**Kick-off: competition robot with a mechanical arm**

A student robotics team needs a remote-controlled, wheeled robot with an arm that collects cones and cubes and sets them on posts and shelves. They take two a year, one to compete and one for practice.

**Handling.** A piece weighs up to 0.7 kg. Cubes are 240 mm wide; cones are held where they measure 69 mm. The robot picks up from the floor 300 mm ahead of its frame, and holds a piece 1,400 mm high and 1,100 mm ahead. That lift may take 1.5 s. In the 1,200 mm loading lane the base cannot turn, yet pieces must go up to 120 degrees to either side, again within 1.5 s.

**Driving.** 3 m/s on indoor carpet, 15 degree ramps, and hits of 5 g.

**Size and rules.** At most 1,100 x 950 mm over the bumpers and 1,450 mm high when stowed. The game allows 56.7 kg without battery and bumpers, and never more than 1,981 mm of height or 1,219 mm beyond the frame. Bumpers are 63.5 mm foam rolls on 18 mm plywood under cloth, covering at least 152 mm each way from every frame corner. Supply is the game's 12 V battery, 76 x 181 x 167 mm and 5.8 kg, through a 120 A breaker. One red button cuts everything.

**Pit work.** Students repair it with hand tools. The part that holds the pieces must come off in 5 minutes, the battery in one. For tests the robot stands unaided on a level floor with its wheels 300 mm clear. If the radio link drops, the arm may sink at no more than 30 degrees a second.

**Cost.** Aim for 7,000 dollars of materials and bought parts per robot.

We are a small machine builder with machining, sheet-metal, woodworking, welding and printing capacity. Foundries, moulders, forges, extruders, gear cutters, heat treaters and finishers are within reach.

## Design

## One arm from floor to top post

Heights are from the floor under the centre wheels. The shoulder sits 207 mm behind the frame's front edge.

| Option | At the brief's limits | Verdict |
|---|---|---|
| Fixed arm | With the shoulder 1,226 high, the floor 300 mm ahead is √(507² + 1,226²) = 1,327 mm away. An arm that long cannot swing home past the floor | Out |
| Elbowed arm | A 0.85 kg gear motor 0.6 m out adds 5 N m at the shoulder, and a second loaded joint | Out |
| Telescoping arm | Drawn in, its jaw tips are 1,222 mm from the shoulder; 400 mm of stroke covers both pick-up and post | Chosen |

The shoulder height follows: the drawn-in arm hangs 4 mm off the floor, and 15 mm of further travel lifts it to 19 mm for driving. The stowed top is at 1,308 mm.

## Turning where the wheels cannot

Over its bumpers the robot is 984 x 852 mm, about 1,270 mm across its rounded corners, so it cannot turn in the lane. The arm's tower therefore stands on a turntable with ±135 degrees of travel.

The arm's static tilt on the ring is about 67 N m; I allow 200 N m for hits. A crossed-roller ring would take that, but it is costly steel. The cost aim and the mass limit decide for a bought aluminium ball ring, 388 mm across. It cannot hold against lift, so four acetal shoes reach under the base plate. One shoe carries 200 / 0.312 = 640 N. Each step is milled to the measured stack plus 0.2 mm. A 5 g hit exceeds the 200 N m: from the level arm alone it is 5.2 kg × 49 m/s² × 1.06 m = 270 N m. Ring, shoes and their screws must be sized anew for it.

## Heavy motors low, chains to the top

Motors at the shoulder would need less chain. Low in the tower, the shoulder and extension motors (2.3 kg together, with their brakes) lower the robot's centre of gravity by about 39 mm, which helps on ramps.

Level and fully out, the budget masses ask 2 kg × 0.49 m + 2.5 kg × 1.4 m + 0.7 kg × 1.6 m, or 55 N m.

| Axis | Needed | Rated / peak | What carries it |
|---|---|---|---|
| Shoulder, 200:1 | 55 N m | 65 / 100 N m | 100 / 0.0456 = 2,200 N in heavy #35 chain, 2,500 allowed |
| Turntable, 116.7:1 | 7 kg m² × 4 rad/s² = 28 N m | 30 / 60 N m | 60 / 0.085 = 710 N in #35 chain |
| Extension, 9:1 | 3.2 kg raised and accelerated: 50 N, plus friction | 250 / 500 N | #25 chain in the arm |
| Gripper, 64:17 | Hold 7 N | 10 / 20 N m | 44 N on each cone pad |
| Wheels, per side, 9.86:1 | Slip at 265 N × 1.1 × 0.076 m = 22 N m | 11 / 29 N m | Case-hardened pinions |

At its peak the shoulder bends the near upright by at most 110 N m, and the chain presses it with 2,200 N. The chain also runs 33 mm outside the upright's middle, which bends it sideways. At the 22 mm shaft hole that makes up to 37 + 13 + 58 = 108 MPa, against 276 for 6061-T6. The notch at the hole's edge about doubles this; fatigue there is to be worked out. Of the items checked at this peak, the jackshaft's 6202 bearings are the tightest: an estimated 3,490 N of 3,750. These 7% leave out chain preload and jolts, so larger bearings must be looked into. The shoulder gearbox's shaft takes the same chain pull, which its maker must confirm.

## A slide with its chain beside it

The arm is a 50.8 x 1.6 mm round tube: 100 N m / 2,949 mm³ = 34 MPa, of 276. A 25.4 mm square tube slides inside, 5 mm off centre, leaving room for a chain. One end runs in a fixed nylon nose guide, the other on a nylon slider hooked to the chain.

The chain's drive spindle lies on the shoulder axis, so the extension's motor stays off the arm. The price is coupling: 135 degrees of shoulder swing would shift the slide by 135/360 × 76.2 = 29 mm, and the controller corrects it.

## Two shapes, one pair of jaws

Suction fails on cones, and parallel jaws need their own slides. Two pivoting jaws carry two pairs of pads: flat ones parallel at 240 mm, round ones parallel at 69 mm. A cone swings between the round pads and hangs plumb.

## An open front between six wheels

The corner rule allows a front gap of 686 − 304 = 382 mm. I use 360; the wide-open jaws measure 345. The belly pan and base plate tie the two sides together.

Each side has two brushed motors, cheaper than brushless, and three wheels. The centre wheel is 3 mm lower, so the robot turns easily. Free speed is 5,310 / 9.86 rpm on 152 mm wheels: 4.3 m/s.

For pit tests, a separate trestle would have to travel with the team. Four sliding legs, locked by index plungers, hold the wheels 342 mm up.

## Making two a year

No piece justifies a mould or die.

| Pieces | Material | Process and what it asks |
|---|---|---|
| Rails, chain guides | 5052-H32, 3 mm | Laser and brake; 3 mm inside radius |
| Plates, gussets | 6061-T6 | Laser; flat outlines |
| Uprights, braces, arm, legs | 6061-T6 tube | Sawn, drilled; sleeves where screws would crush walls |
| Clamps, bearing blocks | 6061-T6 | Milled |
| Gearbox cases, shoes | Acetal | Milled |
| Hubs, spacers | 6061-T6 | Turned |
| Drive pinions / wheels | 16MnCr5 / 7075-T6 | Hobbed, broached; pinions hardened |
| Plate sprockets | 7075-T6 | Laser, teeth milled |
| Jaws, gripper housing, nose guide, slider | PA12 | Powder printing; bearings bonded in, idler pin's bore reamed |
| Decks | PC | Milled sheet |
| Bumper boards, covers | Plywood, fabric | Routed; stretched |

Motors, brakes, planetary gearboxes, wheels, belts, chains, small sprockets, bearings and electronics are bought, except a small sensor board.

## Cables through moving joints

Tower cables rise through a liner with a 63 mm bore on the turntable's axis, with slack to twist. A loop between the uprights pays out for the shoulder. A spiral cable in the inner tube stretches with the stroke.

On a lost link the controllers short the motor windings, and the arm sinks. The red button cuts the controllers too, and a raised arm would then drop: the shoulder and extension motors therefore have spring-applied brakes that close without power. Each adds 28 mm and 0.25 kg, and its controller opens it only once it has hold of the motor.

The brakes must hold the loaded arm, yet slip before they load its chains beyond the peaks in the table above. The shoulder's needs 55 / 200 = 0.275 N m. Driven backwards at an estimated 80% efficiency, it may have 0.4 N m: 0.4 × 200 / 0.8 = 100 N m. Both are ordered for 0.3 to 0.4 N m, which their maker must confirm. The extension's then slips at 0.4 × 9 / (0.0123 × 0.8) = 366 N at most, of 500. At 0.3 N m the shoulder's brake has only 60 − 55 = 5 N m over, friction aside, to stop a loaded arm on its way down. Lowered fully out at 150 degrees/s, the arm passes level with ½ × 7.2 kg m² × (2.62 rad/s)² = 25 J. Over the 49 degrees to the floor the brake takes up only 51.4 − 41.6 = 10 J, so the arm strikes it. How much slower the controller must lower a long arm is to be worked out.

## Assembly and pit access

Build the gearboxes, then each side, then join the sides. Rivet the tower sides flat. Close the arm's chain round both sprockets before it goes down the tube with the slide. Close the tower round the arm's shafts, set it on its ring at the bench and fit the shoes from below. Lower it onto the chassis; add decks, legs, battery and bumpers.

The gripper leaves after four lid screws, two bolts and its plugs. The battery leaves upward after one buckle and one connector. Other repairs need keys, spanners, a drill and a hand riveter; whether students manage them in the pit is to be tested.

## Check

| Target | Verdict |
|---|---|
| 0.7 kg; cube and cone | To be tested; a slick cone gripped too high may slip |
| Floor pick-up, 300 mm ahead | Reach met for the tips: they touch the floor up to 855 mm ahead. A standing cube meets the gripper's housing first, so it must be held near its top. Gripping with the jaws tilted 22 degrees or more is to be tested |
| 1,400 high, 1,100 ahead | Met at 115 mm of stroke for a cone, 126 for a cube, of 400 |
| Lift in 1.5 s | To be tested; 75 degrees at 150 degrees/s is 0.5 s plus acceleration |
| 120 degrees to each side in 1.5 s | Travel met, 135; time about 1.45 s at rated torque with the arm drawn in, to be tested |
| 3 m/s | 3.4 at 80% of free speed; to be tested |
| 15 degree ramp | Missed at a sharp ramp foot: the bumpers, 12 mm off the floor, touch before the wheels above about 3 degrees. The bumpers must go up, and the frame's ends with them, until the wheels meet a 15 degree foot first; how far is to be worked out. On the slope, estimated tipping angle 22 |
| 5 g hits | Missed at the turntable, laid out for 200 N m where 270 and more arise. Battery frame 285 N × 187 mm / 12 / 24.5 mm³ = 181 MPa of 276; the rest to be tested |
| Plan size, stowed height | Met: 984 x 852 of 1,100 x 950, 1,308 of 1,450 |
| 56.7 kg | Budget 54.5 kg complete, 42.5 without battery and bumpers; to be weighed |
| 1,981 high, 1,219 out | Missed mechanically: at its stops the arm reaches about 2,530 high and, turned sideways, 1,530 out. The controller limits swing and stroke together, so that neither limit is passed, even while the arm sinks. Whether the game takes this in place of stops must be asked; if not, the stops must come nearer and the turntable further forward, as sideways even the 126 mm of stroke for a cube reaches about 1,240 out |
| Bumper corners | 163 mm at the front, of 152, but the rounded foam has its full depth only over 131. If the game doesn't count the rest, which the team must find out, the ends must be square |
| 12 V, one stop button | The button cuts every drive. The brakes hold a resting arm with 60 N m against 55 on budget masses, to be confirmed by weighing. A long one on its way down strikes the floor unless it is lowered more slowly; how far a moving one runs on is to be tested |
| Gripper and battery changes | To be tested |
| Wheels 300 clear | Height met: 342. Standing unaided is not yet safe in every pose, as the stand is too narrow |
| Sink below 30 degrees/s | Estimated under 20; to be tested |
| 7,000 dollars | Not costed, which must be done before release; served by the ball ring, brushed drive motors and tool-free processes |

Weak spots, all open; whether the first two will do must be asked of the team:

- At shoulder height the arm cannot place nearer than about 970 mm ahead, so the driver stands back.
- The hanging gripper's motor projects 24 mm past the frame, though inside the bumper line.
- The stand is narrow. It tips at an estimated 8.5 degrees with turntable and arm restricted, and at 2 without. One switch, on one leg, sets that restriction. It doesn't bind the shoulder's brake: when the red button is pressed, this can stop a moving arm with up to 100 N m, above the rated 65. The feet must reach wider, above all to front and rear, so that the robot stands firm in every pose even if the switch fails; how far is to be worked out with the arm fully out, loaded and stopping at its peak torque. Drawn up, where today's feet hang 13 mm off the floor, they must also clear a 15 degree ramp at its foot and its top. The model that follows doesn't have the changes to stand, turntable, chains, bumpers and frame, which must be in it before it is released for building.
- The chains run open. Wherever a hand can reach a sprocket they need fixed guards, which come off with hand tools for repair. How these clear the swinging arm, its cables and the turning tower is to be worked out.

design.py (build123d, millimetres) builds the pieces and their assembly, and ends with product, the parts list, where each made piece names the folder of its shop programs. Its other words: bodies: what moves as one, the first standing still; joins: how the copies of a body hold; joints: a tree, each at 0 in the pose drawn; stops: copies that meet at the end of a range; couples: gears, screws, belts and cables; cables: drawn only; order: each copy with the way it comes from, and how far; show: about six seconds of the product at work; yearly: how many are made in a year; spec: the ratings, loads, sizes and flows of such a product; drives: what moves each axis; tools: tool points with their payload. Part 1 of 5:

FILE: design.py
"""Competition robot: six-wheel base, turntable, braced tower, telescoping arm and gripper, on its four stand legs."""

import functools
import math
from collections import defaultdict

from build123d import *


# Heights are measured from the underside of the centre wheels; +x is the arm's side, +y the side of the shoulder chain.
LIFT = 342  # the stand legs hold the wheels this far above the floor

# ---- Standards ----
TUBE, TUBE_DEEP, TUBE_WALL, HEAVY_WALL = 25.4, 50.8, 1.6, 3
SHEET, BEND_R, PLATE = 3, 3, 6
HEX, SMALL_HEX, HEX_PLAY = 12.7, 9.525, 0.05  # 1/2 and 3/8 inch hex shaft
SEAT, BEARING_BODY, BEARING_FLANGE, BEARING_FLANGE_D = 28.575, 6.3, 1.6, 31.1  # FR8 flanged bearing with a hex bore
PRESS_SEAT, BONDED_SEAT = 28.56, 28.7  # for the same bearing: pressed into metal, bonded into a print
SPACER_D = 18  # bears on the inner ring only
RIVET_HOLE, RIVET_TAIL = 4.9, 7  # 4.8 mm (3/16 inch) blind rivets
CLEAR = {3: 3.4, 4: 4.5, 5: 5.5, 6: 6.6, 8: 8.4}
PITCH = {3: 0.5, 4: 0.7, 5: 0.8, 6: 1, 8: 1.25}
CSK = {3: 6.72, 5: 11.2}  # ISO 10642 heads
END_TAP, WASHER_T = 14, 1.6  # M6 thread in each end of a shaft; ISO 7093 washer
CHAIN_35 = dict(size="35", kg_per_m=0.32, pitch=9.525, roller=5.08, inside=4.8, wide=12, plate=8.2, waist=6, tooth=4.3, hub=19.4)  # ANSI 35; a chain's plates are drawn as wide as its riveted pins
CHAIN_35H = CHAIN_35 | dict(size="35H", kg_per_m=0.39, wide=13.3)  # ANSI 35 with heavy plates
CHAIN_25 = dict(size="25", kg_per_m=0.14, pitch=6.35, roller=3.3, inside=3.2, wide=7.9, plate=5.8, waist=5.8, tooth=2.8, hub=12.7)  # ANSI 25
HALL_D, HALL_PITCH, HALL_L, HALL_NUT, MAGNET = 8, 1, 50, (13, 4), (10, 8)  # M8x1 barrel switch, its ISO 4035 nut and its magnet
STOP_SCREW, STOP_HEAD, STOP_SLEEVE_D, STOP_OVERRUN = 8, (13, 8), 19, 3  # an end stop is a sleeved ISO 4762 head, so many degrees past the controller's limit

# ---- Frame ----
FRAME_L, FRAME_W, FLANGE, FLANGE_HOLE = 820, 686, 24, 15
RAIL_LOW, RAIL_TOP = 28, 154
RAIL_L = FRAME_L - 2 * (SHEET + BEND_R)
INNER_Y, OUTER_Y = 250, FRAME_W / 2
RAIL_PITCH = 79
CORNER_X = FRAME_L / 2 - FLANGE_HOLE
FLANGE_XS = [k * RAIL_PITCH for k in range(-5, 6)]
FLANGE_YS = (INNER_Y + FLANGE_HOLE, OUTER_Y - FLANGE_HOLE)
GAP_Y = 180  # the front is open, so that the arm swings through with its jaws wide open
FRONT_L = OUTER_Y - GAP_Y
STANDOFF_L = OUTER_Y - INNER_Y - 2 * SHEET
STANDOFFS = [(x, 132) for x in (-222, -78, 78, 222)]
RAIL_WINDOWS, RAIL_WINDOW_D = [(x, 62) for x in (-240, 240)] + [(x, 122) for x in (-352, 352)], 32
PAN_FRONT, PAN_Z = 95, RAIL_LOW - SHEET
PAN_RIVETS = [(x, s * FLANGE_YS[0]) for x in FLANGE_XS[1:7] for s in (1, -1)]
REAR_RIVET_YS = (-170, -60, 60, 170)
PAN_WINDOWS = [(x, y, l, w) for x, l in ((-235, 80), (-115, 120), (20, 110)) for y, w in ((-125, 150), (0, 70), (125, 150))] + [(-335, s * 185, 70, 110) for s in (1, -1)]

# ---- Wheels and belts ----
WHEEL_D, WHEEL_W, WHEEL_X, WHEEL_DROP = 152, 25.4, 295, 3
WHEEL_Y = 295
AXLE_Z, END_AXLE_Z = WHEEL_D / 2, WHEEL_D / 2 + WHEEL_DROP
HUB_CIRCLE = 47.6  # 1.875 inch hub pattern
AXLE_D, AXLE_L, AXLE_BEARING_W, WHEEL_WEB = 9.525, 108, 9.5, 3  # 3/8 inch bolt, 1614 bearings
BELT_PITCH, BELT_W, PULLEY_TEETH, PULLEY_L, PULLEY_BORE = 5, 15, 42, 18, 22  # HTD 5M
HUB_D, HUB_FLANGE, HUB_PILOT = 58, 4, 8
HUB_NOSE = OUTER_Y - SHEET - BEARING_FLANGE - (WHEEL_Y + WHEEL_W / 2 + PULLEY_L + HUB_FLANGE)
AXLE_SPACER_D, AXLE_SPACER_BORE = 14, 9.7
INNER_SPACER_L = WHEEL_Y - WHEEL_WEB / 2 - AXLE_BEARING_W - INNER_Y - SHEET
OUTER_SPACER_L = OUTER_Y - SHEET - WHEEL_Y - WHEEL_WEB / 2 - AXLE_BEARING_W

# ---- Drive gearboxes, 9.86:1 ----
BACKLASH = 0.12
MOTOR_PINION = dict(module=1.25, teeth=14, shift=0.3, face=(6.5, 18.5), length=18.5, hub=14)
CLUSTER_WHEEL = dict(module=1.25, teeth=46, shift=-0.3, face=(1.5, 11.5), length=13, hub=14)
CLUSTER_PINION = dict(module=1.25, teeth=17, shift=0, face=(1, 12), length=13, hub=14)
OUTPUT_WHEEL = dict(module=1.25, teeth=51, shift=0, face=(14.9, 24.9), length=28.1, hub=SPACER_D)
STAGE_1 = MOTOR_PINION["module"] * (MOTOR_PINION["teeth"] + CLUSTER_WHEEL["teeth"]) / 2
STAGE_2 = OUTPUT_WHEEL["module"] * (CLUSTER_PINION["teeth"] + OUTPUT_WHEEL["teeth"]) / 2
MOTOR_DIP = 25  # the motors lie this many degrees below the cluster
MOTORS = [(s * STAGE_1 * math.cos(math.radians(MOTOR_DIP)), STAGE_2 - STAGE_1 * math.sin(math.radians(MOTOR_DIP))) for s in (1, -1)]
MOTOR_D, MOTOR_L, MOTOR_PILOT, MOTOR_SCREWS, MOTOR_SHAFT, MOTOR_KEY = 63.5, 110, 19.05, 50.8, 8, 2  # CIM motor face
MOTOR_THREAD = (4.83, 25.4 / 32)  # its two holes are #10-32
MOTOR_CIRCLIP = 4  # the pinion's hub stands on the shaft's circlip, so far from the motor's face
MOTOR_HOLES = [(x, z + s * MOTOR_SCREWS / 2) for x, z in MOTORS for s in (1, -1)]
CASE_DEEP, CASE_BACK = 38.5, 8.5
CASE_Y = INNER_Y - PLATE - CASE_DEEP
CASE_OUTLINE = [(-42, -40), (42, -40), (58, -1), (58, 77.5), (-58, 77.5), (-58, -1)]
CASE_BOLTS = [(-48, 63), (48, 63), (-36, -30), (36, -30)]
CASE_DOWELS, CASE_DOWEL, DOWEL_PROUD, DOWEL_HOLE_DEEP, COVER_DOWEL_HOLE = [(-52.5, 25), (52.5, 25)], (4, 12), 5, 10, 4.03  # ISO 2338 pins line the cover's bearings up with the case's
CLUSTER_BEARING = (8, 22, 7)  # 608
CLUSTER_SEAT_DEEP, CLUSTER_RELIEF = 5, 16
RELIEF_CIRCLE, RELIEF_D = 10.4, 1.4  # round reliefs, so that the quench doesn't crack the corners of the pinion's hex bore
CLUSTER_L = CLUSTER_WHEEL["length"] + CLUSTER_PINION["length"]
WHEEL_ENCODER_SCREWS = [(-6, -22), (6, -22)]
OUTPUT_SHAFT_Y = CASE_Y + CASE_BACK - BEARING_BODY
OUTPUT_SHAFT_L = OUTER_Y - SHEET + BEARING_BODY - OUTPUT_SHAFT_Y

# ---- Stand legs ----
LEG_XS = {"Front": 114, "Rear": -173}
LEG_TOPS = {"Front": 485, "Rear": 154}
LEG_TRAVEL, LEG_CHANNEL, FOOT_T = 355, 25.9, 3
LEG_Y = INNER_Y - LEG_CHANNEL / 2
GUIDE_L, GUIDE_H, GUIDE_DEEP, GUIDE_Z = 60, 75, 34, 72.5
GUIDE_BOLTS = [(u, v) for u in (-22, 22) for v in (-27.5, 27.5)]
PLUNGER_D, PLUNGER_PITCH, PLUNGER_THREAD, PLUNGER_HEX = 12, 1.5, 20, 7  # index plunger M12x1.5
PLUNGER_PIN, PLUNGER_TRAVEL, PLUNGER_KNOB, PLUNGER_KNOB_H = 6, 6, 25, 24
PLUNGER_Z = 130  # the knobs stand between the side rails, where a hand reaches them from above
INDEX_HOLE, PIN_D, LEG_STOP_L, SLIDER_PIN_L = 7, 5, 30, 40  # ISO 8752 spring pins
LEG_STOP_Z = GUIDE_Z + GUIDE_H / 2 + PIN_D / 2

# ---- Bumpers ----
BUMPER_H, BUMPER_Z, BOARD_T, ROLL_D, CLOTH = 148, 86, 18, 63.5, 0.5
BUMPER_DEEP, BUMPER_R = BOARD_T + ROLL_D + CLOTH, ROLL_D / 2 + CLOTH
BUMPERS = {  # length, which ends are closed and rounded, studs, staples
    "Side": (FRAME_L + 2 * BUMPER_DEEP, (-1, 1), (-375, -145, 145, 375), (-440, -220, 0, 220, 440)),
    "Rear": (FRAME_W, (), (-297, -120, 120, 297), (-310, -105, 105, 310)),
    "Front": (FRONT_L, (-1,), (-45, 40), (-40, 60)),
}
STUD_HOLE = 6.5
SEAM_Z, SEAM_D = 103, 3  # the welt along each side cover

# ---- Battery ----
BATTERY_X, BATTERY = -346, (76, 181, 167)
BATTERY_POSTS = [(BATTERY_X + u, v) for u in (-26, 26) for v in (-103, 103)]
STRAP_W, STRAP_T = 25, 1.2
BATTERY_PLAY, HANDLE_W, HANDLE_RISE = 3, 20, 34  # room on each side for any make of the battery, and its lifting sling

# ---- Turntable ----
TURRET_X, RING_D, RING_PARTING, RING_BORE, RING_H, RING_STEP = -25, 388, 345, 302, 10, 1.5
BASE_Z = RAIL_TOP + PLATE
RIM_Z, RIM_D, TABLE_D = BASE_Z + RING_H + RING_STEP, 384, 346
TABLE_Z = RIM_Z + PLATE
TOWER_Z = TABLE_Z + PLATE
BASE_REAR, BASE_FRONT, BASE_BORE = -303, 167, 270
BASE_BOLTS = [(x, s * FLANGE_YS[0]) for x in (-3 * RAIL_PITCH, -2 * RAIL_PITCH, 0, 2 * RAIL_PITCH) for s in (1, -1)]
CROSS_XS, CROSS_YS, CROSS_L = (143, -203), (-205, -90, 90, 205), 2 * INNER_Y - 1
BASE_WINDOWS = [(x, s * y, l, w) for x, y, l, w in ((-258, 174, 60, 138), (15, 228, 130, 40)) for s in (1, -1)]
PAD_YS, PAD_L, PAD_STUD = (-36, 36), 15, 18
# Four shoes reach under the base plate's bore and hold the ring down: 200 N m of tilt pulls one with 640 N, and presses the ring with 850
SHOE_R, SHOE_BACK, SHOE_REACH, SHOE_W, SHOE_LOW, SHOE_PLAY = 132, 27, 15, 40, 138.5, 0.2  # the step is milled to the measured stack of base plate, ring and rim, plus this play
SHOE_H, SHOE_JAW, SHOE_SCREWS, SHOE_CBORE = TABLE_Z - SHOE_LOW, RAIL_TOP - SHOE_PLAY - SHOE_LOW, [(-9, -10), (-9, 10)], (10, 9.3)
SHOE_TURNS, HOME_Z, HOME_X, MAGNET_SEAT = (0, 90, 180, 270), 146, TURRET_X - SHOE_R - SHOE_REACH - 3, 9.85  # a magnet in the rear shoe faces the home switch
TURRET_SWING, TAB_TURN, TAB_W, TAB_R, TURRET_STOP_R, STOP_SPACER_L = 135, 90, 20, 208, 204, 9  # a tab on the rim meets a stop at each end
HANGER_CIRCLE, TURRET_CHAIN_Z, TURRET_TEETH, TURRET_LINKS = 110, 118, (56, 12), 88
SPROCKET_T, TURRET_BORE = 4, 70
HANGER_L = TABLE_Z - TURRET_CHAIN_Z - SPROCKET_T / 2
MOTOR_WAY = 76  # hole in the lower deck
TURRET_MOTOR_X, ADAPTER_T, ADAPTER_REAR, ADAPTER_FRONT, ADAPTER_W = -273, 5, -299, -203, 180
ADAPTER_SCREWS = [(x, s * y) for x, y in ((-285, 50), (-240, 70)) for s in (1, -1)]
GEARBOX_W, GEARBOX_SCREWS, GEARBOX_PILOT, GEARBOX_COLLAR, BRUSHLESS_D, BRUSHLESS_L = 50.8, 34, 28, 2, 58, 59
BRAKED, BRAKE_D, BRAKE_L, BRAKE_GRAMS = ("Shoulder", "Extension"), 45, 28, 250  # these motors have a spring-applied brake behind them
GEARBOX_HOLES = [(u * GEARBOX_SCREWS / 2, v * GEARBOX_SCREWS / 2) for u in (1, -1) for v in (1, -1)]
TENSION = {"Turntable": 1.5, "Shoulder": 3, "Extension": 3}  # slots let a gear motor slide so far each way, to set its chain
TURRET_SPACER_L = BASE_Z + ADAPTER_T - GEARBOX_COLLAR - TURRET_CHAIN_Z - CHAIN_35["hub"] / 2

# ---- Tower ----
TOWER_Y = 100  # middle of each side
TOWER_IN, TOWER_OUT = TOWER_Y - TUBE / 2, TOWER_Y + TUBE / 2
UPRIGHT_X, SHOULDER_X, SHOULDER_Z, JACK_Z = 58.5, 203, 1226, 1083.5
UPRIGHT_BACK, UPRIGHT_FRONT = UPRIGHT_X - TUBE_DEEP / 2, UPRIGHT_X + TUBE_DEEP / 2
FOOT_TOP, STUB_LOW, STUB_END = TOWER_Z + TUBE, SHOULDER_Z - TUBE_DEEP / 2, 252
TOWER_BACK, BRACE_LEAN, BRACE_TOP = -114.2, 8.5, 996
LEAN = math.radians(BRACE_LEAN)
GUSSET_TOP, BRACE_GUSSET_LOW, TOP_GUSSET_LOW, TOP_GUSSET_END = 584, 922, 1178, 133
FOOT_ROW = [(-98 + 24 * k, TOWER_Z + TUBE / 2) for k in range(8)]
FOOT_BOLT_XS, FOOT_SLEEVE_HOLE = (-62, 10), 9.2
UPRIGHT_ROW, BRACE_ROW, KNEE_ROW = (233, 281, 329, 353, 426, 474, 523, 571), (233, 281, 378, 426, 474, 523, 571), (935, 959, 983)
SPARE_ROW, POST_ROW, TOP_PITCH, TOP_ROW_Z = (1012, 1044, 1134), (690, 860, 1166), 12, 1190
INNER_GUSSET_LOW, INNER_GUSSET_ROW = 1118, (1128, 1148)
GUSSET_POCKETS = [
    [(-26, 565), (28, 565), (0, 514)], [(-32, 563), (-53, 420), (-11, 497)], [(32, 565), (32, 417), (3, 500)], [(-49, 405), (28, 405), (-5, 486)],
    [(-51, 392), (25, 392), (-16, 327)], [(-51, 381), (-67, 292), (-23, 315)], [(27, 381), (28, 286), (-10, 314)],
]
POCKET_R = 3
SHOULDER_MOTOR = (-14, 258)
GUIDE_STARTS, FIN_L, FIN_W, FIN_T = ((-66, 398), (-80, 328)), 195, 32, SHEET
FIN_WINDOW, FIN_TAB, FIN_RIVETS, FIN_RIVET_DROP, FIN_TAB_DROP = (38, 98, 10.5, 25), (116, 150), (126, 140), 12, 20
BACK_FROM, BACK_TO, BACK_RIVETS = 90, 385, (110, 245, 342)  # along the brace
POST_D, SLEEVE_HOLE = 19, 7.2
BLOCK_L, BLOCK_W, BLOCK_T, BLOCK_LIP, BLOCK_EARS, EAR_R = 56, 62, 8, 12.2, (18.5, 30.5), 5
BLOCK_OUT = TOWER_OUT + BLOCK_T
BEARING_IN, BEARING_OUT = TOWER_IN - BLOCK_T - BEARING_FLANGE, BLOCK_OUT + BEARING_FLANGE
END_FLOAT = 0.7  # each shaft of the tower is so much longer than its stack, so that its end screws don't pull through the balls
SHAFT_OUT = BEARING_OUT + END_FLOAT
SHAFT_HOLE, CAM_D, CAM_T, CAM_THROW = 22, 22, 6, 3
CAM_HOLES = {CLEAR[5]: [(CAM_THROW, 0)], 3: [(-5, 4), (-5, -4)]}  # for its screw, and for a pin spanner
CAM_X = SHOULDER_X - BLOCK_L / 2 - CAM_D / 2
SPACER_L = CHAIN_25["hub"]
DEEP_BLOCK_T = BLOCK_T + SPACER_L
JACK_BEARING, JACK_SEAT, JACK_RELIEF = (15, 35, 11), 34.98, 29  # 6202
JACK_IN, JACK_OUT = BEARING_IN - SPACER_L, TOWER_OUT + JACK_BEARING[2]  # the outer faces of the jackshaft's bearings
JACK_SEAT_DEEP = JACK_IN + JACK_BEARING[2] - TOWER_IN + DEEP_BLOCK_T
MOTOR_SPACER_L = JACK_OUT - TOWER_OUT - GEARBOX_COLLAR
JACKSHAFT_L, TRUNNION_L = JACK_OUT - JACK_IN + 2 * CHAIN_35["hub"] + END_FLOAT, 96
JACKSHAFT_HEX_L = CHAIN_35["hub"] + END_FLOAT / 2 + 0.1
IDLE_SHAFT_L = SHAFT_OUT - BEARING_IN + 2 * CHAIN_25["hub"]
LONG_TEETH, LONG_LINKS, SHORT_TEETH, SHORT_LINKS = (12, 12), 186, (30, 12), 64  # shoulder chains; even counts need no offset link
CLIMB_TEETH, CLIMB_LINKS, CROSS_TEETH, CROSS_LINKS = (24, 24), 260, (22, 22), 86  # extension chains
SHORT_CHAIN_Y = JACK_IN - CHAIN_35["hub"] / 2
EXTENSION_MOTOR = (50, JACK_Z - (CLIMB_LINKS - CLIMB_TEETH[0]) * CHAIN_25["pitch"] / 2)
MOTOR_PLATE_T, MOTOR_PLATE_LOW, MOTOR_PLATE_TOP, MOTOR_PLATE_ROWS = 4, 268, 490, (281, 426)
MOTOR_PLATE_Y = BEARING_IN - CHAIN_25["hub"] - MOTOR_SPACER_L - GEARBOX_COLLAR
MOTOR_POST_L = TOWER_IN - MOTOR_PLATE_Y - MOTOR_PLATE_T
TOWER_CONTROLLERS = [(-25, 445), (17, 445), (-45, 335)]
BOARD_AT, BOARD_SIZE, BOARD_HOLES = (-3, 358), (34, 60, 1.6), [(u, v) for u in (-13, 13) for v in (-26, 26)]
BOARD_SPACER, BOARD_PLUGS = 5, {"controller": (0, -17), "encoder": (-8, 17), "grip": (7, 17), "home": (-8, 0), "end": (7, 0)}

# ---- Arm ----
ARM_D, ARM_WALL, ARM_LOW, ARM_TOP, HOOD_TOP = 50.8, 1.6, 191, 1284, 1308
INNER_TOP, INNER_LOW = 1198, 126
ARM_BORE = ARM_D - 2 * ARM_WALL
INNER_OFFSET, INNER_CHAIN_Y, INNER_TEETH, INNER_LINKS, STROKE = 5, -13, 12, 324, 400  # the inner tube lies off centre, beside its chain
OVERTRAVEL = 15  # the tube runs so far past each end of its stroke; drawn right in, it lifts the jaws clear of the floor for driving
IDLER_Z = SHOULDER_Z - (INNER_LINKS - INNER_TEETH) * CHAIN_25["pitch"] / 2
IDLER_SEAT_Y, IDLER_L, ACCESS_D, SPINDLE_HOLE = -17.6, 7, 12.5, 19
CARRIER_W, CARRIER_L, CARRIER_SCREWS, CARRIER_SLIDE = 20, 42, (-13, 13), (-7, 1)  # the idler's carrier slides in two slots of the tube, to set the chain
CARRIER_T = ARM_BORE / 2 + IDLER_SEAT_Y
COMB_L, COMB_T, COMB_BACK, COMB_TOOTH = 40, 2, 3, (6.5, 2.6)
GLAND_D, GLAND_NUT, HOOD_WALL = 12, (18, 6), 2  # M12x1.5
BUSHING_HOLE, BUSHING_RIM, BUSHING_LIP = 10, 1.5, 1.5  # snap bushings line the cables' holes
NOSE_TOP, SLIDER_Z, SLIDER_L, HOME_SWITCH_Z, COLLAR_D, COLLAR_T, COLLAR_SPIGOT = 270, 1120, 50, 1190, 55, 6, 12
END_SWITCH_Z, HOME_MAGNET_Z = NOSE_TOP + 6, HOME_SWITCH_Z - OVERTRAVEL + 3  # each switch trips before its stop
BUFFER_Z, BUFFER_T, STOP_COLLAR_D, STOP_COLLAR_L, COLLAR_PIN_L = NOSE_TOP + STROKE + OVERTRAVEL, 10, 46, 30, 10
CLAMP_W, CLAMP_H, CLAMP_T, CLAMP_GAP, CLAMP_BOSS_D = 74, 50, 34, 0.5, 48
CLAMP_SCREWS = [(u, v) for u in (-31, 31) for v in (-16, 16)]
DRIVE_BOSS, IDLE_BOSS = SHORT_CHAIN_Y - SPROCKET_T / 2, BEARING_IN - 2 * SPACER_L - BEARING_FLANGE
SPROCKET_CIRCLE, SET_SCREW_Z = 36, 44
SHOULDER_SWING, LUG_R, LUG_TURN, HORN, HORN_H = 135, 31, 210, (21, 36, 19), 17.8  # a lug on the sprocket meets the stop block's horn
ENCODER_D, ENCODER_ANCHOR = 38, (-23.5, 0)  # the encoder is screwed to the stop block, and slides with it when the cam sets the chain
SPINDLE_END_Y = INNER_CHAIN_Y + CHAIN_25["tooth"] / 2
SPINDLE_HUB_Y = IDLE_BOSS - BEARING_BODY - SPACER_L
SPINDLE_WASHER = (15.9, 7.1, WASHER_T)  # 1/4 inch SAE; it lies inside the plates of the arm's chain

# ---- Gripper: its origin lies on the rear face, level with the jaw shafts ----
GRIPPER_X, GRIPPER_L, GRIP_MOTOR_Z, LID_TOP, LID_H, LID_T = 174, 130, 156, 190, 9, 2.5
GRIPPER_Z, GRIPPER_W, GRIPPER_LOW, GRIPPER_R, GRIPPER_WALL, GRIPPER_END = 136, 188, -46, 7, 3, 7
GRIPPER_TOP = LID_TOP - LID_T - GRIPPER_Z
BAY_END, BAY_ROOF, BAY_LOW, PARTITION = 98, 15, -20, 5
SOCKET_W, SOCKET_TOP, SOCKET_BOLTS, SOCKET_CABLE_Z, CABLE_NOTCH = 34, ARM_LOW - OVERTRAVEL - GRIPPER_Z, (-2, 14), 31, (14, 38, 8)
# The motor's pinion turns one jaw's toothed sector, and through an idler the other's
JAW_WHEEL = dict(module=1.5, teeth=64, shift=0, face=(0, PLATE), length=PLATE, hub=30)
JAW_PINION = dict(module=1.5, teeth=17, shift=0, face=(8, 19), length=19, hub=18)
SECTOR_TEETH, SECTOR_MIDDLE, IDLER_PIN = 15, 8, (8, 32)  # with the jaws hanging, a sector's middle lies so many degrees above the mesh
PINION_Y, PINION_RISE = JAW_PINION["module"] * JAW_PINION["teeth"] / 2, GRIP_MOTOR_Z - GRIPPER_Z
JAW_CENTRES = JAW_WHEEL["module"] * (JAW_WHEEL["teeth"] + JAW_PINION["teeth"]) / 2
MESH_SLOPE = math.degrees(math.asin(PINION_RISE / JAW_CENTRES))
JAW_Y = PINION_Y + JAW_CENTRES * math.cos(math.radians(MESH_SLOPE))
GRIP_MOTOR_SCREWS = [(u, v) for u in (-16, 16) for v in (-16, 16)]
LID_SCREWS = [(x, s * (GRIPPER_W / 2 - 10)) for x in (10, 90) for s in (1, -1)]
JAW_L, JAW_FROM, JAW_TO = 132, 16, 164
JAW_HUB_D, JAW_T, JAW_KNEE, JAW_RANGE, PADDLE_FROM = 24, 8, -42, (-24, 40), 96
# Each pair of pads stands parallel at its game piece's width: so wide, the jaws turned so far, so far below the shafts
CUBE_GRIP, CONE_GRIP = (240, 30, 99), (69, -19, 113)
JAW_PAD, CONE_PAD, CONE_PAD_X = (64, 38, 3), (28, 6), 32  # a cone swings between the two round pads, and hangs plumb
JAW_SHAFT_L, JAW_PLAY, JAW_SHIM = GRIPPER_L + 2 * BEARING_FLANGE, 0.3, (21, 15, 1)
JAW_SPACER_L = (GRIPPER_L - BEARING_BODY - JAW_WHEEL["length"] - BAY_END + JAW_PLAY) / 2

# ---- Shelf ----
DECK_REAR, DECK_T, LOWER_DECK_Z, UPPER_DECK_Z, LOWER_DECK_FRONT, UPPER_DECK_FRONT = -412, 6, 195, 285, -62, -135
DECK_W, DECK_SWEEP, DECK_NOTCH, DECK_SHOULDER = 500, 175, (-300, 98), (-190, 218)  # room for the tower, battery and legs
DECK_POST_D, POST_STUD_L = 12, 25
REAR_POSTS, UPPER_POSTS, FRONT_POSTS = ([(x, s * y) for s in (1, -1)] for x, y in ((-CORNER_X, 235), (-147, 204), (-75, 210)))
CONTROLLER, CONTROLLER_HOLES = (35, 70, 25.5), [(0, -25), (0, 25)]
DECK_CONTROLLERS = [(-361 + 40 * k, 160) for k in range(5)]
PANEL_AT, PANEL, PANEL_HOLES = (-282, -158), (208, 112, 36), [(u, v) for u in (-95, 95) for v in (-46, 46)]
COMPUTER_AT, COMPUTER, COMPUTER_HOLES = (-255.5, -173), (137, 143, 23), [(u, v) for u in (-55, 55) for v in (-55, 55)]
RADIO_AT, RADIO, RADIO_HOLES = (-262, 0), (66, 95, 23), [(0, -35), (0, 35)]
REGULATOR_AT, REGULATOR, REGULATOR_HOLES = (-270, -66), (48, 44, 19), [(-16, 0), (16, 0)]
BREAKER_AT, BREAKER, BREAKER_HOLES = (-356, 165), (48, 74, 41), [(-14, 28), (14, -28)]
LAMP_AT, LAMP_D, LAMP_H, LAMP_HOLE = (-236, 150), 47, 51, 22.5
CONNECTOR_AT, CONNECTOR, SOCKET_L, PLUG_L, CONNECTOR_POLE = (-273, 85), (36.5, 16), 48, 33, 8  # SB50 battery connector
CONNECTOR_HOLES = [(19, 0), (38.1, 0)]
LOWER_DECK_WAYS, UPPER_DECK_WAYS, DECK_CABLE_D = [(-340, 222), (-260, 222), (-260, -228)], [(-211, 77), (-225, -75), (-280, -72), (-312, 118)], 24  # for cables

ON_FLOOR = (Align.CENTER, Align.CENTER, Align.MIN)
HANGING = (Align.CENTER, Align.CENTER, Align.MAX)


def circle_of(d, count, start=0, at=(0, 0)):
    return [(at[0] + d / 2 * math.cos(a), at[1] + d / 2 * math.sin(a)) for a in (math.radians(start + k * 360 / count) for k in range(count))]


def brace_back(z):
    return TOWER_BACK + (z - TOWER_Z) * math.tan(LEAN)


def brace_x(z):
    return brace_back(z) + TUBE / 2 / math.cos(LEAN)


OUTER_RING_SCREWS = [spot for spot in circle_of((RING_D + RING_PARTING) / 2, 8) if abs(spot[1]) > 1]  # none over the cross tubes
INNER_RING_SCREWS = circle_of((RING_BORE + RING_PARTING) / 2, 6, 30)
HANGERS = circle_of(HANGER_CIRCLE, 4, 45)
SHOE_HOLES = [tuple(Vector(SHOE_R + u, v).rotate(Axis.Z, turn))[:2] for turn in SHOE_TURNS for u, v in SHOE_SCREWS]
TURRET_STOP_TURN = TURRET_SWING + STOP_OVERRUN + math.degrees(math.asin((TAB_W + STOP_SLEEVE_D) / 2 / TURRET_STOP_R))
TURRET_STOPS = [circle_of(2 * TURRET_STOP_R, 1, TAB_TURN + s * TURRET_STOP_TURN, (TURRET_X, 0))[0] for s in (1, -1)]
LUG, = circle_of(2 * LUG_R, 1, -LUG_TURN)  # on the shoulder's sprocket, whose y points down
HORN_LOW = LUG_R * math.sin(math.radians(LUG_TURN + SHOULDER_SWING + STOP_OVERRUN)) + STOP_SLEEVE_D / 2
SPROCKET_SCREWS = circle_of(SPROCKET_CIRCLE, 6)
FIN_HOLES = [(x + u * math.cos(LEAN) - FIN_RIVET_DROP * math.sin(LEAN), z - u * math.sin(LEAN) - FIN_RIVET_DROP * math.cos(LEAN)) for x, z in GUIDE_STARTS for u in FIN_RIVETS]
SIDE_HOLES = [(UPRIGHT_X, z) for z in UPRIGHT_ROW] + [(brace_x(z), z) for z in BRACE_ROW]
KNEE_HOLES = [(x, z) for z in KNEE_ROW for x in (brace_x(z), UPRIGHT_X - TOP_PITCH, UPRIGHT_X + TOP_PITCH)]
STUB_HOLES = [(UPRIGHT_X + k * TOP_PITCH, SHOULDER_Z + s * TOP_PITCH) for s in (1, -1) for k in range(-1, 6)]
HEAD_HOLES = [(UPRIGHT_X + k * TOP_PITCH, TOP_ROW_Z) for k in (-1, 0, 1)]
INNER_HOLES = [(UPRIGHT_X + s * TOP_PITCH, z) for z in INNER_GUSSET_ROW for s in (1, -1)]
MOTOR_POSTS = [(x, z) for x, z in SIDE_HOLES if z in MOTOR_PLATE_ROWS]  # screwed through sleeves
SIDE_RIVETS = [hole for hole in SIDE_HOLES if hole not in MOTOR_POSTS]


def moved(spots, by):
    return [(x + by[0], y + by[1]) for x, y in spots]


# ---- Features that many pieces share ----

def punch(spots, d):
    """Round holes in the open sketch."""
    with Locations(*spots):
        Circle(d / 2, mode=Mode.SUBTRACT)


def windows(rows, r):
    """Rounded windows (x, y, length, width) in the open sketch."""
    for x, y, length, width in rows:
        with Locations((x, y)):
            RectangleRounded(length, width, r, mode=Mode.SUBTRACT)


def motor_slots(axis, at, heading):
    """Slots in the open sketch for a gear motor's pilot and screws, along its chain."""
    for d, spots in ((GEARBOX_PILOT + 0.3, [at]), (CLEAR[5], moved(GEARBOX_HOLES, at))):
        with Locations(*spots):
            SlotCenterToCenter(2 * TENSION[axis], d, rotation=heading, mode=Mode.SUBTRACT)


def bore(plane, spots, d, depth):
    """Holes that go down from a plane into the open part."""
    if spots:
        with Locations(*[plane.location * Pos(*spot) for spot in spots]):
            Cylinder(d / 2, depth, align=HANGING, mode=Mode.SUBTRACT)


def tap(plane, spots, d, depth):
    """Blind tapped holes, drilled three pitches past the thread."""
    bore(plane, spots, d, depth)
    bore(plane, spots, d - PITCH[d], depth + 3 * PITCH[d])


def sink(plane, spots, d):
    """Countersinks for ISO 10642 screws."""
    with Locations(*[plane.location * Pos(*spot) for spot in spots]):
        Cone(CLEAR[d] / 2, CSK[d] / 2, (CSK[d] - CLEAR[d]) / 2, align=HANGING, mode=Mode.SUBTRACT)


def top(z):
    return Plane.XY.offset(z)


def underside(z=0):
    """Looks down; its x is the piece's x, its y the piece's -y."""
    return Plane((0, 0, z), x_dir=(1, 0, 0), z_dir=(0, 0, -1))


def hexagon(flats, mode=Mode.ADD):
    RegularPolygon(flats / 2, 6, major_radius=False, mode=mode)


def turned(*section):
    """A body of revolution about z, from its half section (radius, z)."""
    with BuildPart() as body:
        with BuildSketch(Plane.XZ):
            with BuildLine():
                Polyline(*section, close=True)
            make_face()
        revolve(axis=Axis.Z)
    return body.part


def ring(outside, inside, length, edge=0.3):
    r, b = outside / 2, inside / 2
    return turned((b, 0), (r - edge, 0), (r, edge), (r, length - edge), (r - edge, length), (b, length))


def hex_bored(body, flats=HEX + HEX_PLAY):
    with BuildPart() as hub:
        add(body)
        with BuildSketch():
            hexagon(flats)
        extrude(amount=200, both=True, mode=Mode.SUBTRACT)
    return hub.part


def post(d, length, thread=5, depth=14):
    """A round post, tapped in both ends."""
    with BuildPart() as body:
        Cylinder(d / 2, length, align=ON_FLOOR)
        chamfer(body.edges().filter_by(GeomType.CIRCLE), 0.5)
        for end in (top(length), underside()):
            tap(end, [(0, 0)], thread, depth)
    return body.part


def hex_shaft(length, thread=6):
    """Hex bar with chamfered ends, tapped in both."""
    r, corner = HEX / 2 - 0.2, HEX / math.sqrt(3) + 0.2
    with BuildPart() as shaft:
        with BuildSketch():
            hexagon(HEX)
        extrude(amount=length)
        add(turned((0, 0), (r, 0), (corner, corner - r), (corner, length - corner + r), (r, length), (0, length)), mode=Mode.INTERSECT)
        for end in (top(length), underside()):
            tap(end, [(0, 0)], thread, END_TAP)
    return shaft.part


def box_tube(width, wall, length, across):
    """Tube along z, one inch thick in y. across: {diameter: [(x, z), ...]} drilled through both walls."""
    with BuildPart() as tube:
        with BuildSketch():
            Rectangle(width, TUBE)
            Rectangle(width - 2 * wall, TUBE - 2 * wall, mode=Mode.SUBTRACT)
        extrude(amount=length)
        for d, spots in across.items():
            bore(Plane.XZ.offset(TUBE), spots, d, 2 * TUBE)
    return tube.part


def channel(length, low, high, web_holes, low_holes, high_holes):
    """A folded rail along x: its web lies on z = 0 from y = low to high, and both flanges rise. Holes: {diameter: [spot, ...]}, on a flange (x, z)."""
    with BuildPart() as rail:
        with BuildSketch(Plane.YZ):
            with Locations(((low + high) / 2, FLANGE)):
                RectangleRounded(high - low, 2 * FLANGE, SHEET + BEND_R)
                RectangleRounded(high - low - 2 * SHEET, 2 * (FLANGE - SHEET), BEND_R, mode=Mode.SUBTRACT)
                Rectangle(2 * high, 2 * FLANGE, align=(Align.CENTER, Align.MIN), mode=Mode.SUBTRACT)
        extrude(amount=length / 2, both=True)
        for plane, holes in ((top(SHEET), web_holes), (Plane.XZ.offset(-low), low_holes), (Plane.XZ.offset(SHEET - high), high_holes)):
            for d, spots in holes.items():
                bore(plane, spots, d, SHEET)
    return rail.part


def polar(r, angle):
    return r * math.cos(angle), r * math.sin(angle)


def all_round(line, count):
    return [edge.rotate(Axis.Z, k * 360 / count) for k in range(count) for edge in line.edges()]


def gear(module, teeth, shift, face, length, hub):
    """A spur gear on its hub, 20 degree involute, a tooth on +x; not yet bored."""
    pressure, r = math.radians(20), module * teeth / 2
    base, tip, root = r * math.cos(pressure), r + module * (1 + shift), r - module * (1.25 - shift)
    involute = lambda a: math.tan(a) - a
    half = lambda at: (math.pi / 2 + 2 * shift * math.tan(pressure) - BACKLASH / module) / teeth + involute(pressure) - involute(math.acos(min(base / at, 1)))
    start, step = max(base, root), 2 * math.pi / teeth
    flank = (start, (start + tip) / 2, tip)
    with BuildLine() as tooth:
        for s in (-1, 1):
            ThreePointArc(*[polar(at, s * half(at)) for at in flank])
            if root < base:
                Line(polar(root, s * half(base)), polar(base, s * half(base)))
        ThreePointArc(polar(tip, -half(tip)), polar(tip, 0), polar(tip, half(tip)))
        ThreePointArc(polar(root, half(start)), polar(root, step / 2), polar(root, step - half(start)))
    with BuildPart() as wheel:
        with BuildSketch(top(face[0])):
            make_face(all_round(tooth, teeth))
        extrude(amount=face[1] - face[0])
        if face[1] - face[0] < length:
            Cylinder(hub / 2, length, align=ON_FLOOR)
    return wheel.part


def meshed(first, angle, second, toward):
    """The angle of a gear's first tooth, when it lies in the direction toward from a gear whose first tooth stands at angle."""
    return toward + 180 + (180 - (angle - toward) * first["teeth"]) / second["teeth"]


def nearest(wanted, angle, wheel):
    """The same mesh, so many teeth further round that it comes nearest to the wanted angle."""
    step = 360 / wheel["teeth"]
    return angle + round((wanted - angle) / step) * step


def pitch_radius(chain, teeth):
    return chain["pitch"] / 2 / math.sin(math.pi / teeth)


def sprocket_outline(chain, teeth):
    """Roller seats, and flanks struck from the next seat; a gap lies on +x."""
    r, step, seat = pitch_radius(chain, teeth), 2 * math.pi / teeth, chain["roller"] / 2 + 0.15
    flank, tip = chain["pitch"] - seat, r * math.cos(step / 2) + 0.33 * chain["pitch"]
    centre, neighbour = Vector(r, 0), Vector(*polar(r, step))
    foot = centre + (neighbour - centre).normalized() * seat
    crest = Vector(*polar(tip, step - math.acos((r * r + tip * tip - flank * flank) / (2 * r * tip))))
    middle = neighbour + ((foot + crest) / 2 - neighbour).normalized() * flank
    other = lambda p: Vector(p.X, -p.Y)
    with BuildLine() as gap:
        ThreePointArc(other(crest), other(middle), other(foot))
        ThreePointArc(other(foot), (r - seat, 0), foot)
        ThreePointArc(foot, middle, crest)
        Line(crest, other(crest).rotate(Axis.Z, 360 / teeth))
    with BuildSketch() as outline:
        make_face(all_round(gap, teeth))
    return outline.sketch


def chain_run(chain, teeth, links, distance, gap):
    """The pins of a loop round two sprockets on the x axis, the first with a gap at that angle; and the angle of a gap of the second."""
    r1, r2 = (pitch_radius(chain, n) for n in teeth)
    a = math.asin((r1 - r2) / distance)
    wrap1, wrap2 = teeth[0] * (0.5 + a / math.pi), teeth[1] * (0.5 - a / math.pi)
    run, leave = (links - wrap1 - wrap2) / 2, math.pi / 2 - a
    first = (leave - math.radians(gap)) * teeth[0] / (2 * math.pi) % 1
    one = lambda angle: Vector(*polar(r1, angle))
    two = lambda angle: Vector(distance, 0) + Vector(*polar(r2, angle))
    pins = []
    for s in (first + k for k in range(links)):
        if s < run:
            pins.append(one(leave) + (two(leave) - one(leave)) * (s / run))
        elif s < run + wrap2:
            pins.append(two(leave - (s - run) * 2 * math.pi / teeth[1]))
        elif s < 2 * run + wrap2:
            pins.append(two(-leave) + (one(-leave) - two(-leave)) * ((s - run - wrap2) / run))
        else:
            pins.append(one(-leave - (s - 2 * run - wrap2) * 2 * math.pi / teeth[0]))
    return pins, math.degrees(leave - (first - run) * 2 * math.pi / teeth[1])


class Loop:
    """A chain between two axes: where it points, its pins, and how its second sprocket is turned."""

    def __init__(self, chain, teeth, links, start, end, gap=0):
        self.chain, self.start, self.end = chain, start, end
        self.heading = math.degrees(math.atan2(end[1] - start[1], end[0] - start[0]))
        self.pins, turn = chain_run(chain, teeth, links, math.dist(start, end), gap - self.heading)
        self.turn = turn + self.heading


SHOULDER, JACK = (SHOULDER_X, SHOULDER_Z), (UPRIGHT_X, JACK_Z)
SHORT_LOOP = Loop(CHAIN_35H, SHORT_TEETH, SHORT_LINKS, SHOULDER, JACK)
LONG_LOOP = Loop(CHAIN_35H, LONG_TEETH, LONG_LINKS, JACK, SHOULDER_MOTOR, SHORT_LOOP.turn)
INNER_LOOP = Loop(CHAIN_25, (INNER_TEETH, INNER_TEETH), INNER_LINKS, SHOULDER, (SHOULDER_X, IDLER_Z))
CROSS_LOOP = Loop(CHAIN_25, CROSS_TEETH, CROSS_LINKS, SHOULDER, JACK)
CLIMB_LOOP = Loop(CHAIN_25, CLIMB_TEETH, CLIMB_LINKS, JACK, EXTENSION_MOTOR, CROSS_LOOP.turn)
TURRET_LOOP = Loop(CHAIN_35, TURRET_TEETH, TURRET_LINKS, (TURRET_X, 0), (TURRET_MOTOR_X, 0))


# ---- Frame ----

AXLES = [(s * WHEEL_X, END_AXLE_Z) for s in (1, -1)]
AXLE_HOLE = 9.7


def rail_holes(kind):
    """Web, low flange and high flange of each folded rail. The side rails serve left and right."""
    corners = [(y, FLANGE_HOLE) for y in FLANGE_YS]
    studs = lambda name: [(x, BUMPER_Z) for x in BUMPERS[name][2]]
    row = [(x, FLANGE_HOLE) for x in FLANGE_XS]
    if kind == "Inner":
        legs = [s * x for x in LEG_XS.values() for s in (1, -1)]
        bolts = STANDOFFS + moved(CASE_BOLTS, (0, AXLE_Z)) + [spot for x in legs for spot in moved(GUIDE_BOLTS, (x, GUIDE_Z))]
        web = {CLEAR[5]: bolts, AXLE_HOLE: AXLES, BEARING_FLANGE_D + 0.3: [(0, AXLE_Z)], RAIL_WINDOW_D: RAIL_WINDOWS, PLUNGER_D + 0.3: [(x, PLUNGER_Z) for x in legs]}
        return web, {CLEAR[5]: [row[0], row[-1]], RIVET_HOLE: row[1:-1]}, {CLEAR[5]: row}
    if kind == "Outer":
        return {CLEAR[5]: STANDOFFS, AXLE_HOLE: AXLES, CLEAR[6]: studs("Side"), SEAT: [(0, AXLE_Z)], RAIL_WINDOW_D: RAIL_WINDOWS}, {CLEAR[5]: row}, {CLEAR[5]: row}
    if kind == "Rear":
        both, posts = corners + [(-y, z) for y, z in corners], [(y, x + FRAME_L / 2) for x, y in REAR_POSTS]  # the driver reaches the posts' screws through the low flange
        return {CLEAR[6]: studs("Rear")}, {CLEAR[5]: both, RIVET_HOLE: [(y, FLANGE_HOLE) for y in REAR_RIVET_YS], 6: posts}, {CLEAR[5]: both + posts}
    near = moved(corners, (-GAP_Y - FRONT_L / 2, 0))  # the front rail is turned over for the other side, so it has its studs' holes twice
    return {CLEAR[6]: studs("Front") + [(x, RAIL_LOW + RAIL_TOP - z) for x, z in studs("Front")]}, {CLEAR[5]: near}, {CLEAR[5]: near}


RAILS = {  # length, low and high face
    "Inner": (RAIL_L, RAIL_LOW, RAIL_TOP),
    "Outer": (RAIL_L, RAIL_LOW, RAIL_TOP),
    "Rear": (FRAME_W, PAN_Z - SHEET, RAIL_TOP + SHEET),
    "Front": (FRONT_L, RAIL_LOW - SHEET, RAIL_TOP + SHEET),
}


def make_inner_rail():
    return channel(*RAILS["Inner"], *rail_holes("Inner"))


def make_outer_rail():
    return channel(*RAILS["Outer"], *rail_holes("Outer"))


def make_rear_rail():
    return channel(*RAILS["Rear"], *rail_holes("Rear"))


def make_front_rail():
    return channel(*RAILS["Front"], *rail_holes("Front"))


def make_standoff():
    return hex_shaft(STANDOFF_L, 5)


def make_belly_pan():
    rear, side, strip = -RAIL_L / 2, INNER_Y + FLANGE, FLANGE - RAIL_L / 2
    half = [(rear, OUTER_Y), (strip, OUTER_Y), (strip, side), (PAN_FRONT, side)]
    with BuildPart() as pan:
        with BuildSketch() as blank:
            Polygon(*[(x, -y) for x, y in half], *half[::-1], align=None)
            fillet(blank.vertices(), 3)
            windows(PAN_WINDOWS, 12)
            windows([(LEG_XS["Rear"], s * LEG_Y, TUBE + 3, TUBE + 3) for s in (1, -1)], 2)
            windows([(BATTERY_X + s * (BATTERY[0] + 5) / 2, 0, 5, STRAP_W + 5) for s in (1, -1)] + [(BATTERY_X, 0, HANDLE_W + 6, BATTERY[1] + 2 * BATTERY_PLAY + 2)], 2)
            punch(PAN_RIVETS + [(-CORNER_X, y) for y in REAR_RIVET_YS], RIVET_HOLE)
            punch(BATTERY_POSTS + [(-CORNER_X, s * y) for y in FLANGE_YS for s in (1, -1)], CLEAR[5])
        extrude(amount=SHEET)
    return pan.part


def make_battery_frame():
    with BuildPart() as frame:
        with BuildSketch():
            RectangleRounded(BATTERY[0] + 20, BATTERY[1] + 44, 8)
            windows([(0, 0, BATTERY[0] + 2 * BATTERY_PLAY, BATTERY[1] + 2 * BATTERY_PLAY)], 2)
            punch(moved(BATTERY_POSTS, (-BATTERY_X, 0)), CLEAR[5])
        extrude(amount=SHEET)
    return frame.part


# ---- Drive ----

def make_gearbox_case():
    with BuildPart() as case:
        with BuildSketch() as outline:
            Polygon(*CASE_OUTLINE, align=None)
            fillet(outline.vertices(), 10)
            punch(CASE_BOLTS + MOTOR_HOLES, CLEAR[5])
            punch(MOTORS, MOTOR_PILOT + 0.05)
            punch([(0, 0)], SEAT)
        extrude(amount=CASE_DEEP)
        with BuildSketch(top(CASE_BACK)):  # room for the gears and the motors' screws
            Circle(35)
            with Locations((0, STAGE_2)):
                Circle(31)
            with Locations((0, MOTORS[0][1])):
                RectangleRounded(94, 66, 8)
        extrude(amount=CASE_DEEP, mode=Mode.SUBTRACT)
        bore(top(CASE_BACK), [(0, STAGE_2)], CLUSTER_BEARING[1], CLUSTER_SEAT_DEEP)
        bore(top(CASE_BACK), [(0, STAGE_2)], CLUSTER_RELIEF, CLUSTER_SEAT_DEEP + 1)
        bore(top(CASE_BACK), WHEEL_ENCODER_SCREWS, 3, CASE_BACK)
        bore(top(CASE_DEEP), CASE_DOWELS, CASE_DOWEL[0], DOWEL_HOLE_DEEP)
    return case.part


def make_gearbox_cover():
    with BuildPart() as cover:
        with BuildSketch() as outline:
            Polygon(*CASE_OUTLINE, align=None)
            fillet(outline.vertices(), 10)
            punch(CASE_BOLTS, CLEAR[5])
            punch([(0, 0)], SEAT)
            punch([(0, STAGE_2)], CLUSTER_RELIEF)
            punch(CASE_DOWELS, COVER_DOWEL_HOLE)
        extrude(amount=PLATE)
        bore(top(PLATE), [(0, STAGE_2)], CLUSTER_BEARING[1], CLUSTER_SEAT_DEEP)
    return cover.part


def make_motor_pinion():
    with BuildPart() as pinion:
        add(gear(**MOTOR_PINION))
        bore(top(MOTOR_PINION["length"]), [(0, 0)], MOTOR_SHAFT, MOTOR_PINION["length"])
        Box((MOTOR_SHAFT + MOTOR_KEY) / 2, MOTOR_KEY, MOTOR_PINION["length"], align=(Align.MIN, Align.CENTER, Align.MIN), mode=Mode.SUBTRACT)
    return pinion.part


def make_cluster_wheel():
    return hex_bored(gear(**CLUSTER_WHEEL), SMALL_HEX + HEX_PLAY)


def make_cluster_pinion():
    with BuildPart() as pinion:
        add(hex_bored(gear(**CLUSTER_PINION), SMALL_HEX + 2 * HEX_PLAY))  # with room for what the quench moves
        bore(top(CLUSTER_PINION["length"]), circle_of(RELIEF_CIRCLE, 6), RELIEF_D, CLUSTER_PINION["length"])
    return pinion.part


def make_output_wheel():
    return hex_bored(gear(**OUTPUT_WHEEL))


def make_cluster_shaft():
    journal, width = CLUSTER_BEARING[0], CLUSTER_BEARING[2]
    with BuildPart() as shaft:
        Cylinder(journal / 2, CLUSTER_L + 2 * width, align=ON_FLOOR)
        chamfer(shaft.edges().filter_by(GeomType.CIRCLE), 0.5)
        with BuildSketch(top(width)):
            hexagon(SMALL_HEX)
        extrude(amount=CLUSTER_L)
    return shaft.part


def make_output_shaft():
    return hex_shaft(OUTPUT_SHAFT_L)


HUB_SECTION = [(0, -HUB_PILOT), (PULLEY_BORE / 2 - 0.55, -HUB_PILOT), (PULLEY_BORE / 2 - 0.05, 0.5 - HUB_PILOT), (PULLEY_BORE / 2 - 0.05, 0), (HUB_D / 2, 0),
               (HUB_D / 2, HUB_FLANGE), (SPACER_D / 2, HUB_FLANGE), (SPACER_D / 2, HUB_FLANGE + HUB_NOSE), (0, HUB_FLANGE + HUB_NOSE)]


def make_wheel_hub():
    with BuildPart() as hub:
        add(hex_bored(turned(*HUB_SECTION)))
        bore(top(HUB_FLANGE), circle_of(HUB_CIRCLE, 6), CLEAR[5], HUB_FLANGE)
    return hub.part

RINGS = {  # outside, bore, length
    "Inner axle spacer": (AXLE_SPACER_D, AXLE_SPACER_BORE, INNER_SPACER_L),
    "Outer axle spacer": (AXLE_SPACER_D, AXLE_SPACER_BORE, OUTER_SPACER_L),
    "Bearing spacer": (AXLE_SPACER_D, AXLE_SPACER_BORE, WHEEL_WEB),
    "Shaft spacer": (SPACER_D, 15, SPACER_L),
    "Motor spacer": (SPACER_D, 15, MOTOR_SPACER_L),
    "Turntable spacer": (SPACER_D, 15, TURRET_SPACER_L),
    "Jaw spacer": (SPACER_D, 15, JAW_SPACER_L),
    "Foot sleeve": (FOOT_SLEEVE_HOLE - 0.2, 6.4, TUBE),
    "Crush sleeve": (SLEEVE_HOLE - 0.2, 5.3, TUBE),
    "Stop spacer": (16, CLEAR[STOP_SCREW], STOP_SPACER_L),
}


def make_spacer(name):
    return ring(*RINGS[name])


POSTS = {  # diameter, length, thread, its depth
    "Hanger": (DECK_POST_D, HANGER_L, 5, 14),
    "Tower post": (POST_D, 2 * TOWER_IN, 5, 17),
    "Motor post": (10, MOTOR_POST_L, 4, 10),
    "Rear deck post": (DECK_POST_D, LOWER_DECK_Z - RAIL_TOP - SHEET, 5, 14),
    "Front deck post": (10, LOWER_DECK_Z - BASE_Z, 5, 12),
    "Upper deck post": (DECK_POST_D, UPPER_DECK_Z - LOWER_DECK_Z - DECK_T, 5, 14),
}


def make_post(name):
    return post(*POSTS[name])


# ---- Stand legs ----

def make_leg(end):
    low = FOOT_T - LIFT
    with BuildPart() as leg:
        add(box_tube(TUBE, TUBE_WALL, LEG_TOPS[end] - FOOT_T - low, {PIN_D: [(0, LEG_STOP_Z - low)]}))
        # The plunger's holes for standing and for driving, in the outer wall
        bore(Plane.XZ, [(0, PLUNGER_Z - low - up) for up in (0, LEG_TRAVEL)], INDEX_HOLE, TUBE)
    return leg.part


def make_leg_guide():
    with BuildPart() as guide:
        with BuildSketch():
            RectangleRounded(GUIDE_L, GUIDE_H, 4)
            punch(GUIDE_BOLTS, CLEAR[5])
            punch([(0, 0)], HALL_D)  # tapped for the leg switch
        extrude(amount=GUIDE_DEEP)
        Box(LEG_CHANNEL, GUIDE_H, LEG_CHANNEL, align=ON_FLOOR, mode=Mode.SUBTRACT)
    return guide.part


PLUNGER_PLATE_SCREWS = [(u, v + GUIDE_Z - PLUNGER_Z) for u, v in GUIDE_BOLTS if v > 0]


def make_plunger_plate():
    """Tapped for the plunger, at its origin, and for the guide's upper screws"""
    level, half, nose = PLUNGER_PLATE_SCREWS[0][1], GUIDE_L / 2, PLUNGER_D
    with BuildPart() as plate:
        with BuildSketch() as outline:
            Polygon((-half, level - 8), (half, level - 8), (half, level + 8), (nose, nose), (-nose, nose), (-half, level + 8), align=None)
            fillet(outline.vertices(), 4)
            punch([(0, 0)], PLUNGER_D)
            punch(PLUNGER_PLATE_SCREWS, 5)
        extrude(amount=PLATE)
    return plate.part


# ---- Bumpers: along x, the board's back on z = 0 ----

def loaf(kind, inset, below=0, beyond=0):
    """The padded shape, less inset all round: rounded along its length and at each closed end."""
    length, closed = BUMPERS[kind][:2]
    x0, x1 = (s * (length / 2 - inset if s in closed else length / 2 + beyond) for s in (-1, 1))
    with BuildPart() as pad:
        with Locations(((x0 + x1) / 2, 0, -below)):
            Box(x1 - x0, BUMPER_H - 2 * inset, BUMPER_DEEP - inset + below, align=ON_FLOOR)
        at_open_end = lambda edge: any(s not in closed and abs(edge.center().X - x) < 1e-6 for s, x in ((-1, x0), (1, x1)))
        fillet([edge for edge in pad.edges() if edge.center().Z > 0 and not at_open_end(edge)], BUMPER_R - inset)
        if kind == "Side":
            with Locations(Pos(0, SEAM_Z - BUMPER_Z, BUMPER_DEEP - CLOTH) * Rot(0, 90, 0)):
                Cylinder(SEAM_D / 2 - inset, length - 2 * (BUMPER_R + inset))
    return pad.part


def make_bumper_cover(kind):
    with BuildPart() as cover:
        add(loaf(kind, 0))
        add(loaf(kind, CLOTH, 1, 1), mode=Mode.SUBTRACT)
    return cover.part


def board_holes(kind):
    """Studs, and on the side boards reliefs over the rail's bearing, nuts and screw heads."""
    holes = {STUD_HOLE: [(x, 0) for x in BUMPERS[kind][2]]}
    if kind == "Side":
        holes |= {32: [(0, AXLE_Z - BUMPER_Z)], 22: moved(AXLES, (0, -BUMPER_Z)), 12: moved(STANDOFFS, (0, -BUMPER_Z))}
    return holes


def make_bumper_board(kind):
    length, closed = BUMPERS[kind][:2]
    with BuildPart() as board:
        with BuildSketch() as outline:
            with Locations((-CLOTH * sum(closed) / 2, 0)):
                Rectangle(length - CLOTH * len(closed), BUMPER_H - 2 * CLOTH)
            if closed:
                fillet([v for v in outline.vertices() if math.copysign(1, v.X) in closed], BUMPER_R - CLOTH)
            for d, spots in board_holes(kind).items():
                punch(spots, d)
        extrude(amount=BOARD_T)
    return board.part


def make_foam_roll(kind):
    """Along x; the cloth draws it round at a closed end."""
    length, closed = BUMPERS[kind][:2]
    r = ROLL_D / 2
    with BuildPart() as roll:
        with BuildSketch() as half:
            with Locations((-CLOTH * sum(closed) / 2, 0)):
                Rectangle(length - CLOTH * len(closed), r, align=(Align.CENTER, Align.MIN))
            if closed:
                fillet([v for v in half.vertices() if v.Y > 0 and math.copysign(1, v.X) in closed], r - 1)
        revolve(axis=Axis.X)
    return roll.part


# ---- Turntable ----

BASE_SUNK = BASE_BOLTS + [(x, y) for x in CROSS_XS for y in CROSS_YS]
BASE_TAPPED = moved(OUTER_RING_SCREWS, (TURRET_X, 0)) + ADAPTER_SCREWS
TABLE_SUNK = INNER_RING_SCREWS + HANGERS


def make_base_plate():
    with BuildPart() as base:
        with BuildSketch():
            with Locations(((BASE_REAR + BASE_FRONT) / 2, 0)):
                RectangleRounded(BASE_FRONT - BASE_REAR, 2 * (INNER_Y + FLANGE), 6)
            punch([(TURRET_X, 0)], BASE_BORE)
            windows(BASE_WINDOWS, 12)
            windows([(BASE_REAR, 0, 2 * (TURRET_MOTOR_X - BASE_REAR + 27), 54)], 6)  # the motor's sprocket and screws
            windows([(x, s * (LEG_Y - 3), TUBE + 3, TUBE + 9) for x in LEG_XS.values() for s in (1, -1)], 3)
            windows([(BASE_FRONT, s * JAW_Y, 12, 30) for s in (1, -1)], 3)  # the jaw shafts' screws pass here as the arm draws in
            punch(BASE_SUNK + FRONT_POSTS, CLEAR[5])
            punch(TURRET_STOPS, CLEAR[STOP_SCREW])
            punch(BASE_TAPPED, 5)
        extrude(amount=PLATE)
        sink(top(PLATE), BASE_SUNK, 5)
    return base.part


def make_cross_tube():
    with BuildPart() as tube:
        add(box_tube(TUBE, HEAVY_WALL, CROSS_L, {SLEEVE_HOLE: [(0, CROSS_L / 2 + y) for y in CROSS_YS]}))
        pads = [(0, CROSS_L / 2 + y) for y in PAD_YS]
        bore(Plane.YZ, pads, CLEAR[6], TUBE)
        bore(Plane.YZ.offset(TUBE), pads, 16, TUBE)  # a socket reaches the pad's nut through the other wall
        bore(Plane.YZ.offset(TUBE), [(HOME_Z - RAIL_TOP + TUBE / 2, CROSS_L / 2)], HALL_D + 0.2, 2 * TUBE)
    return tube.part
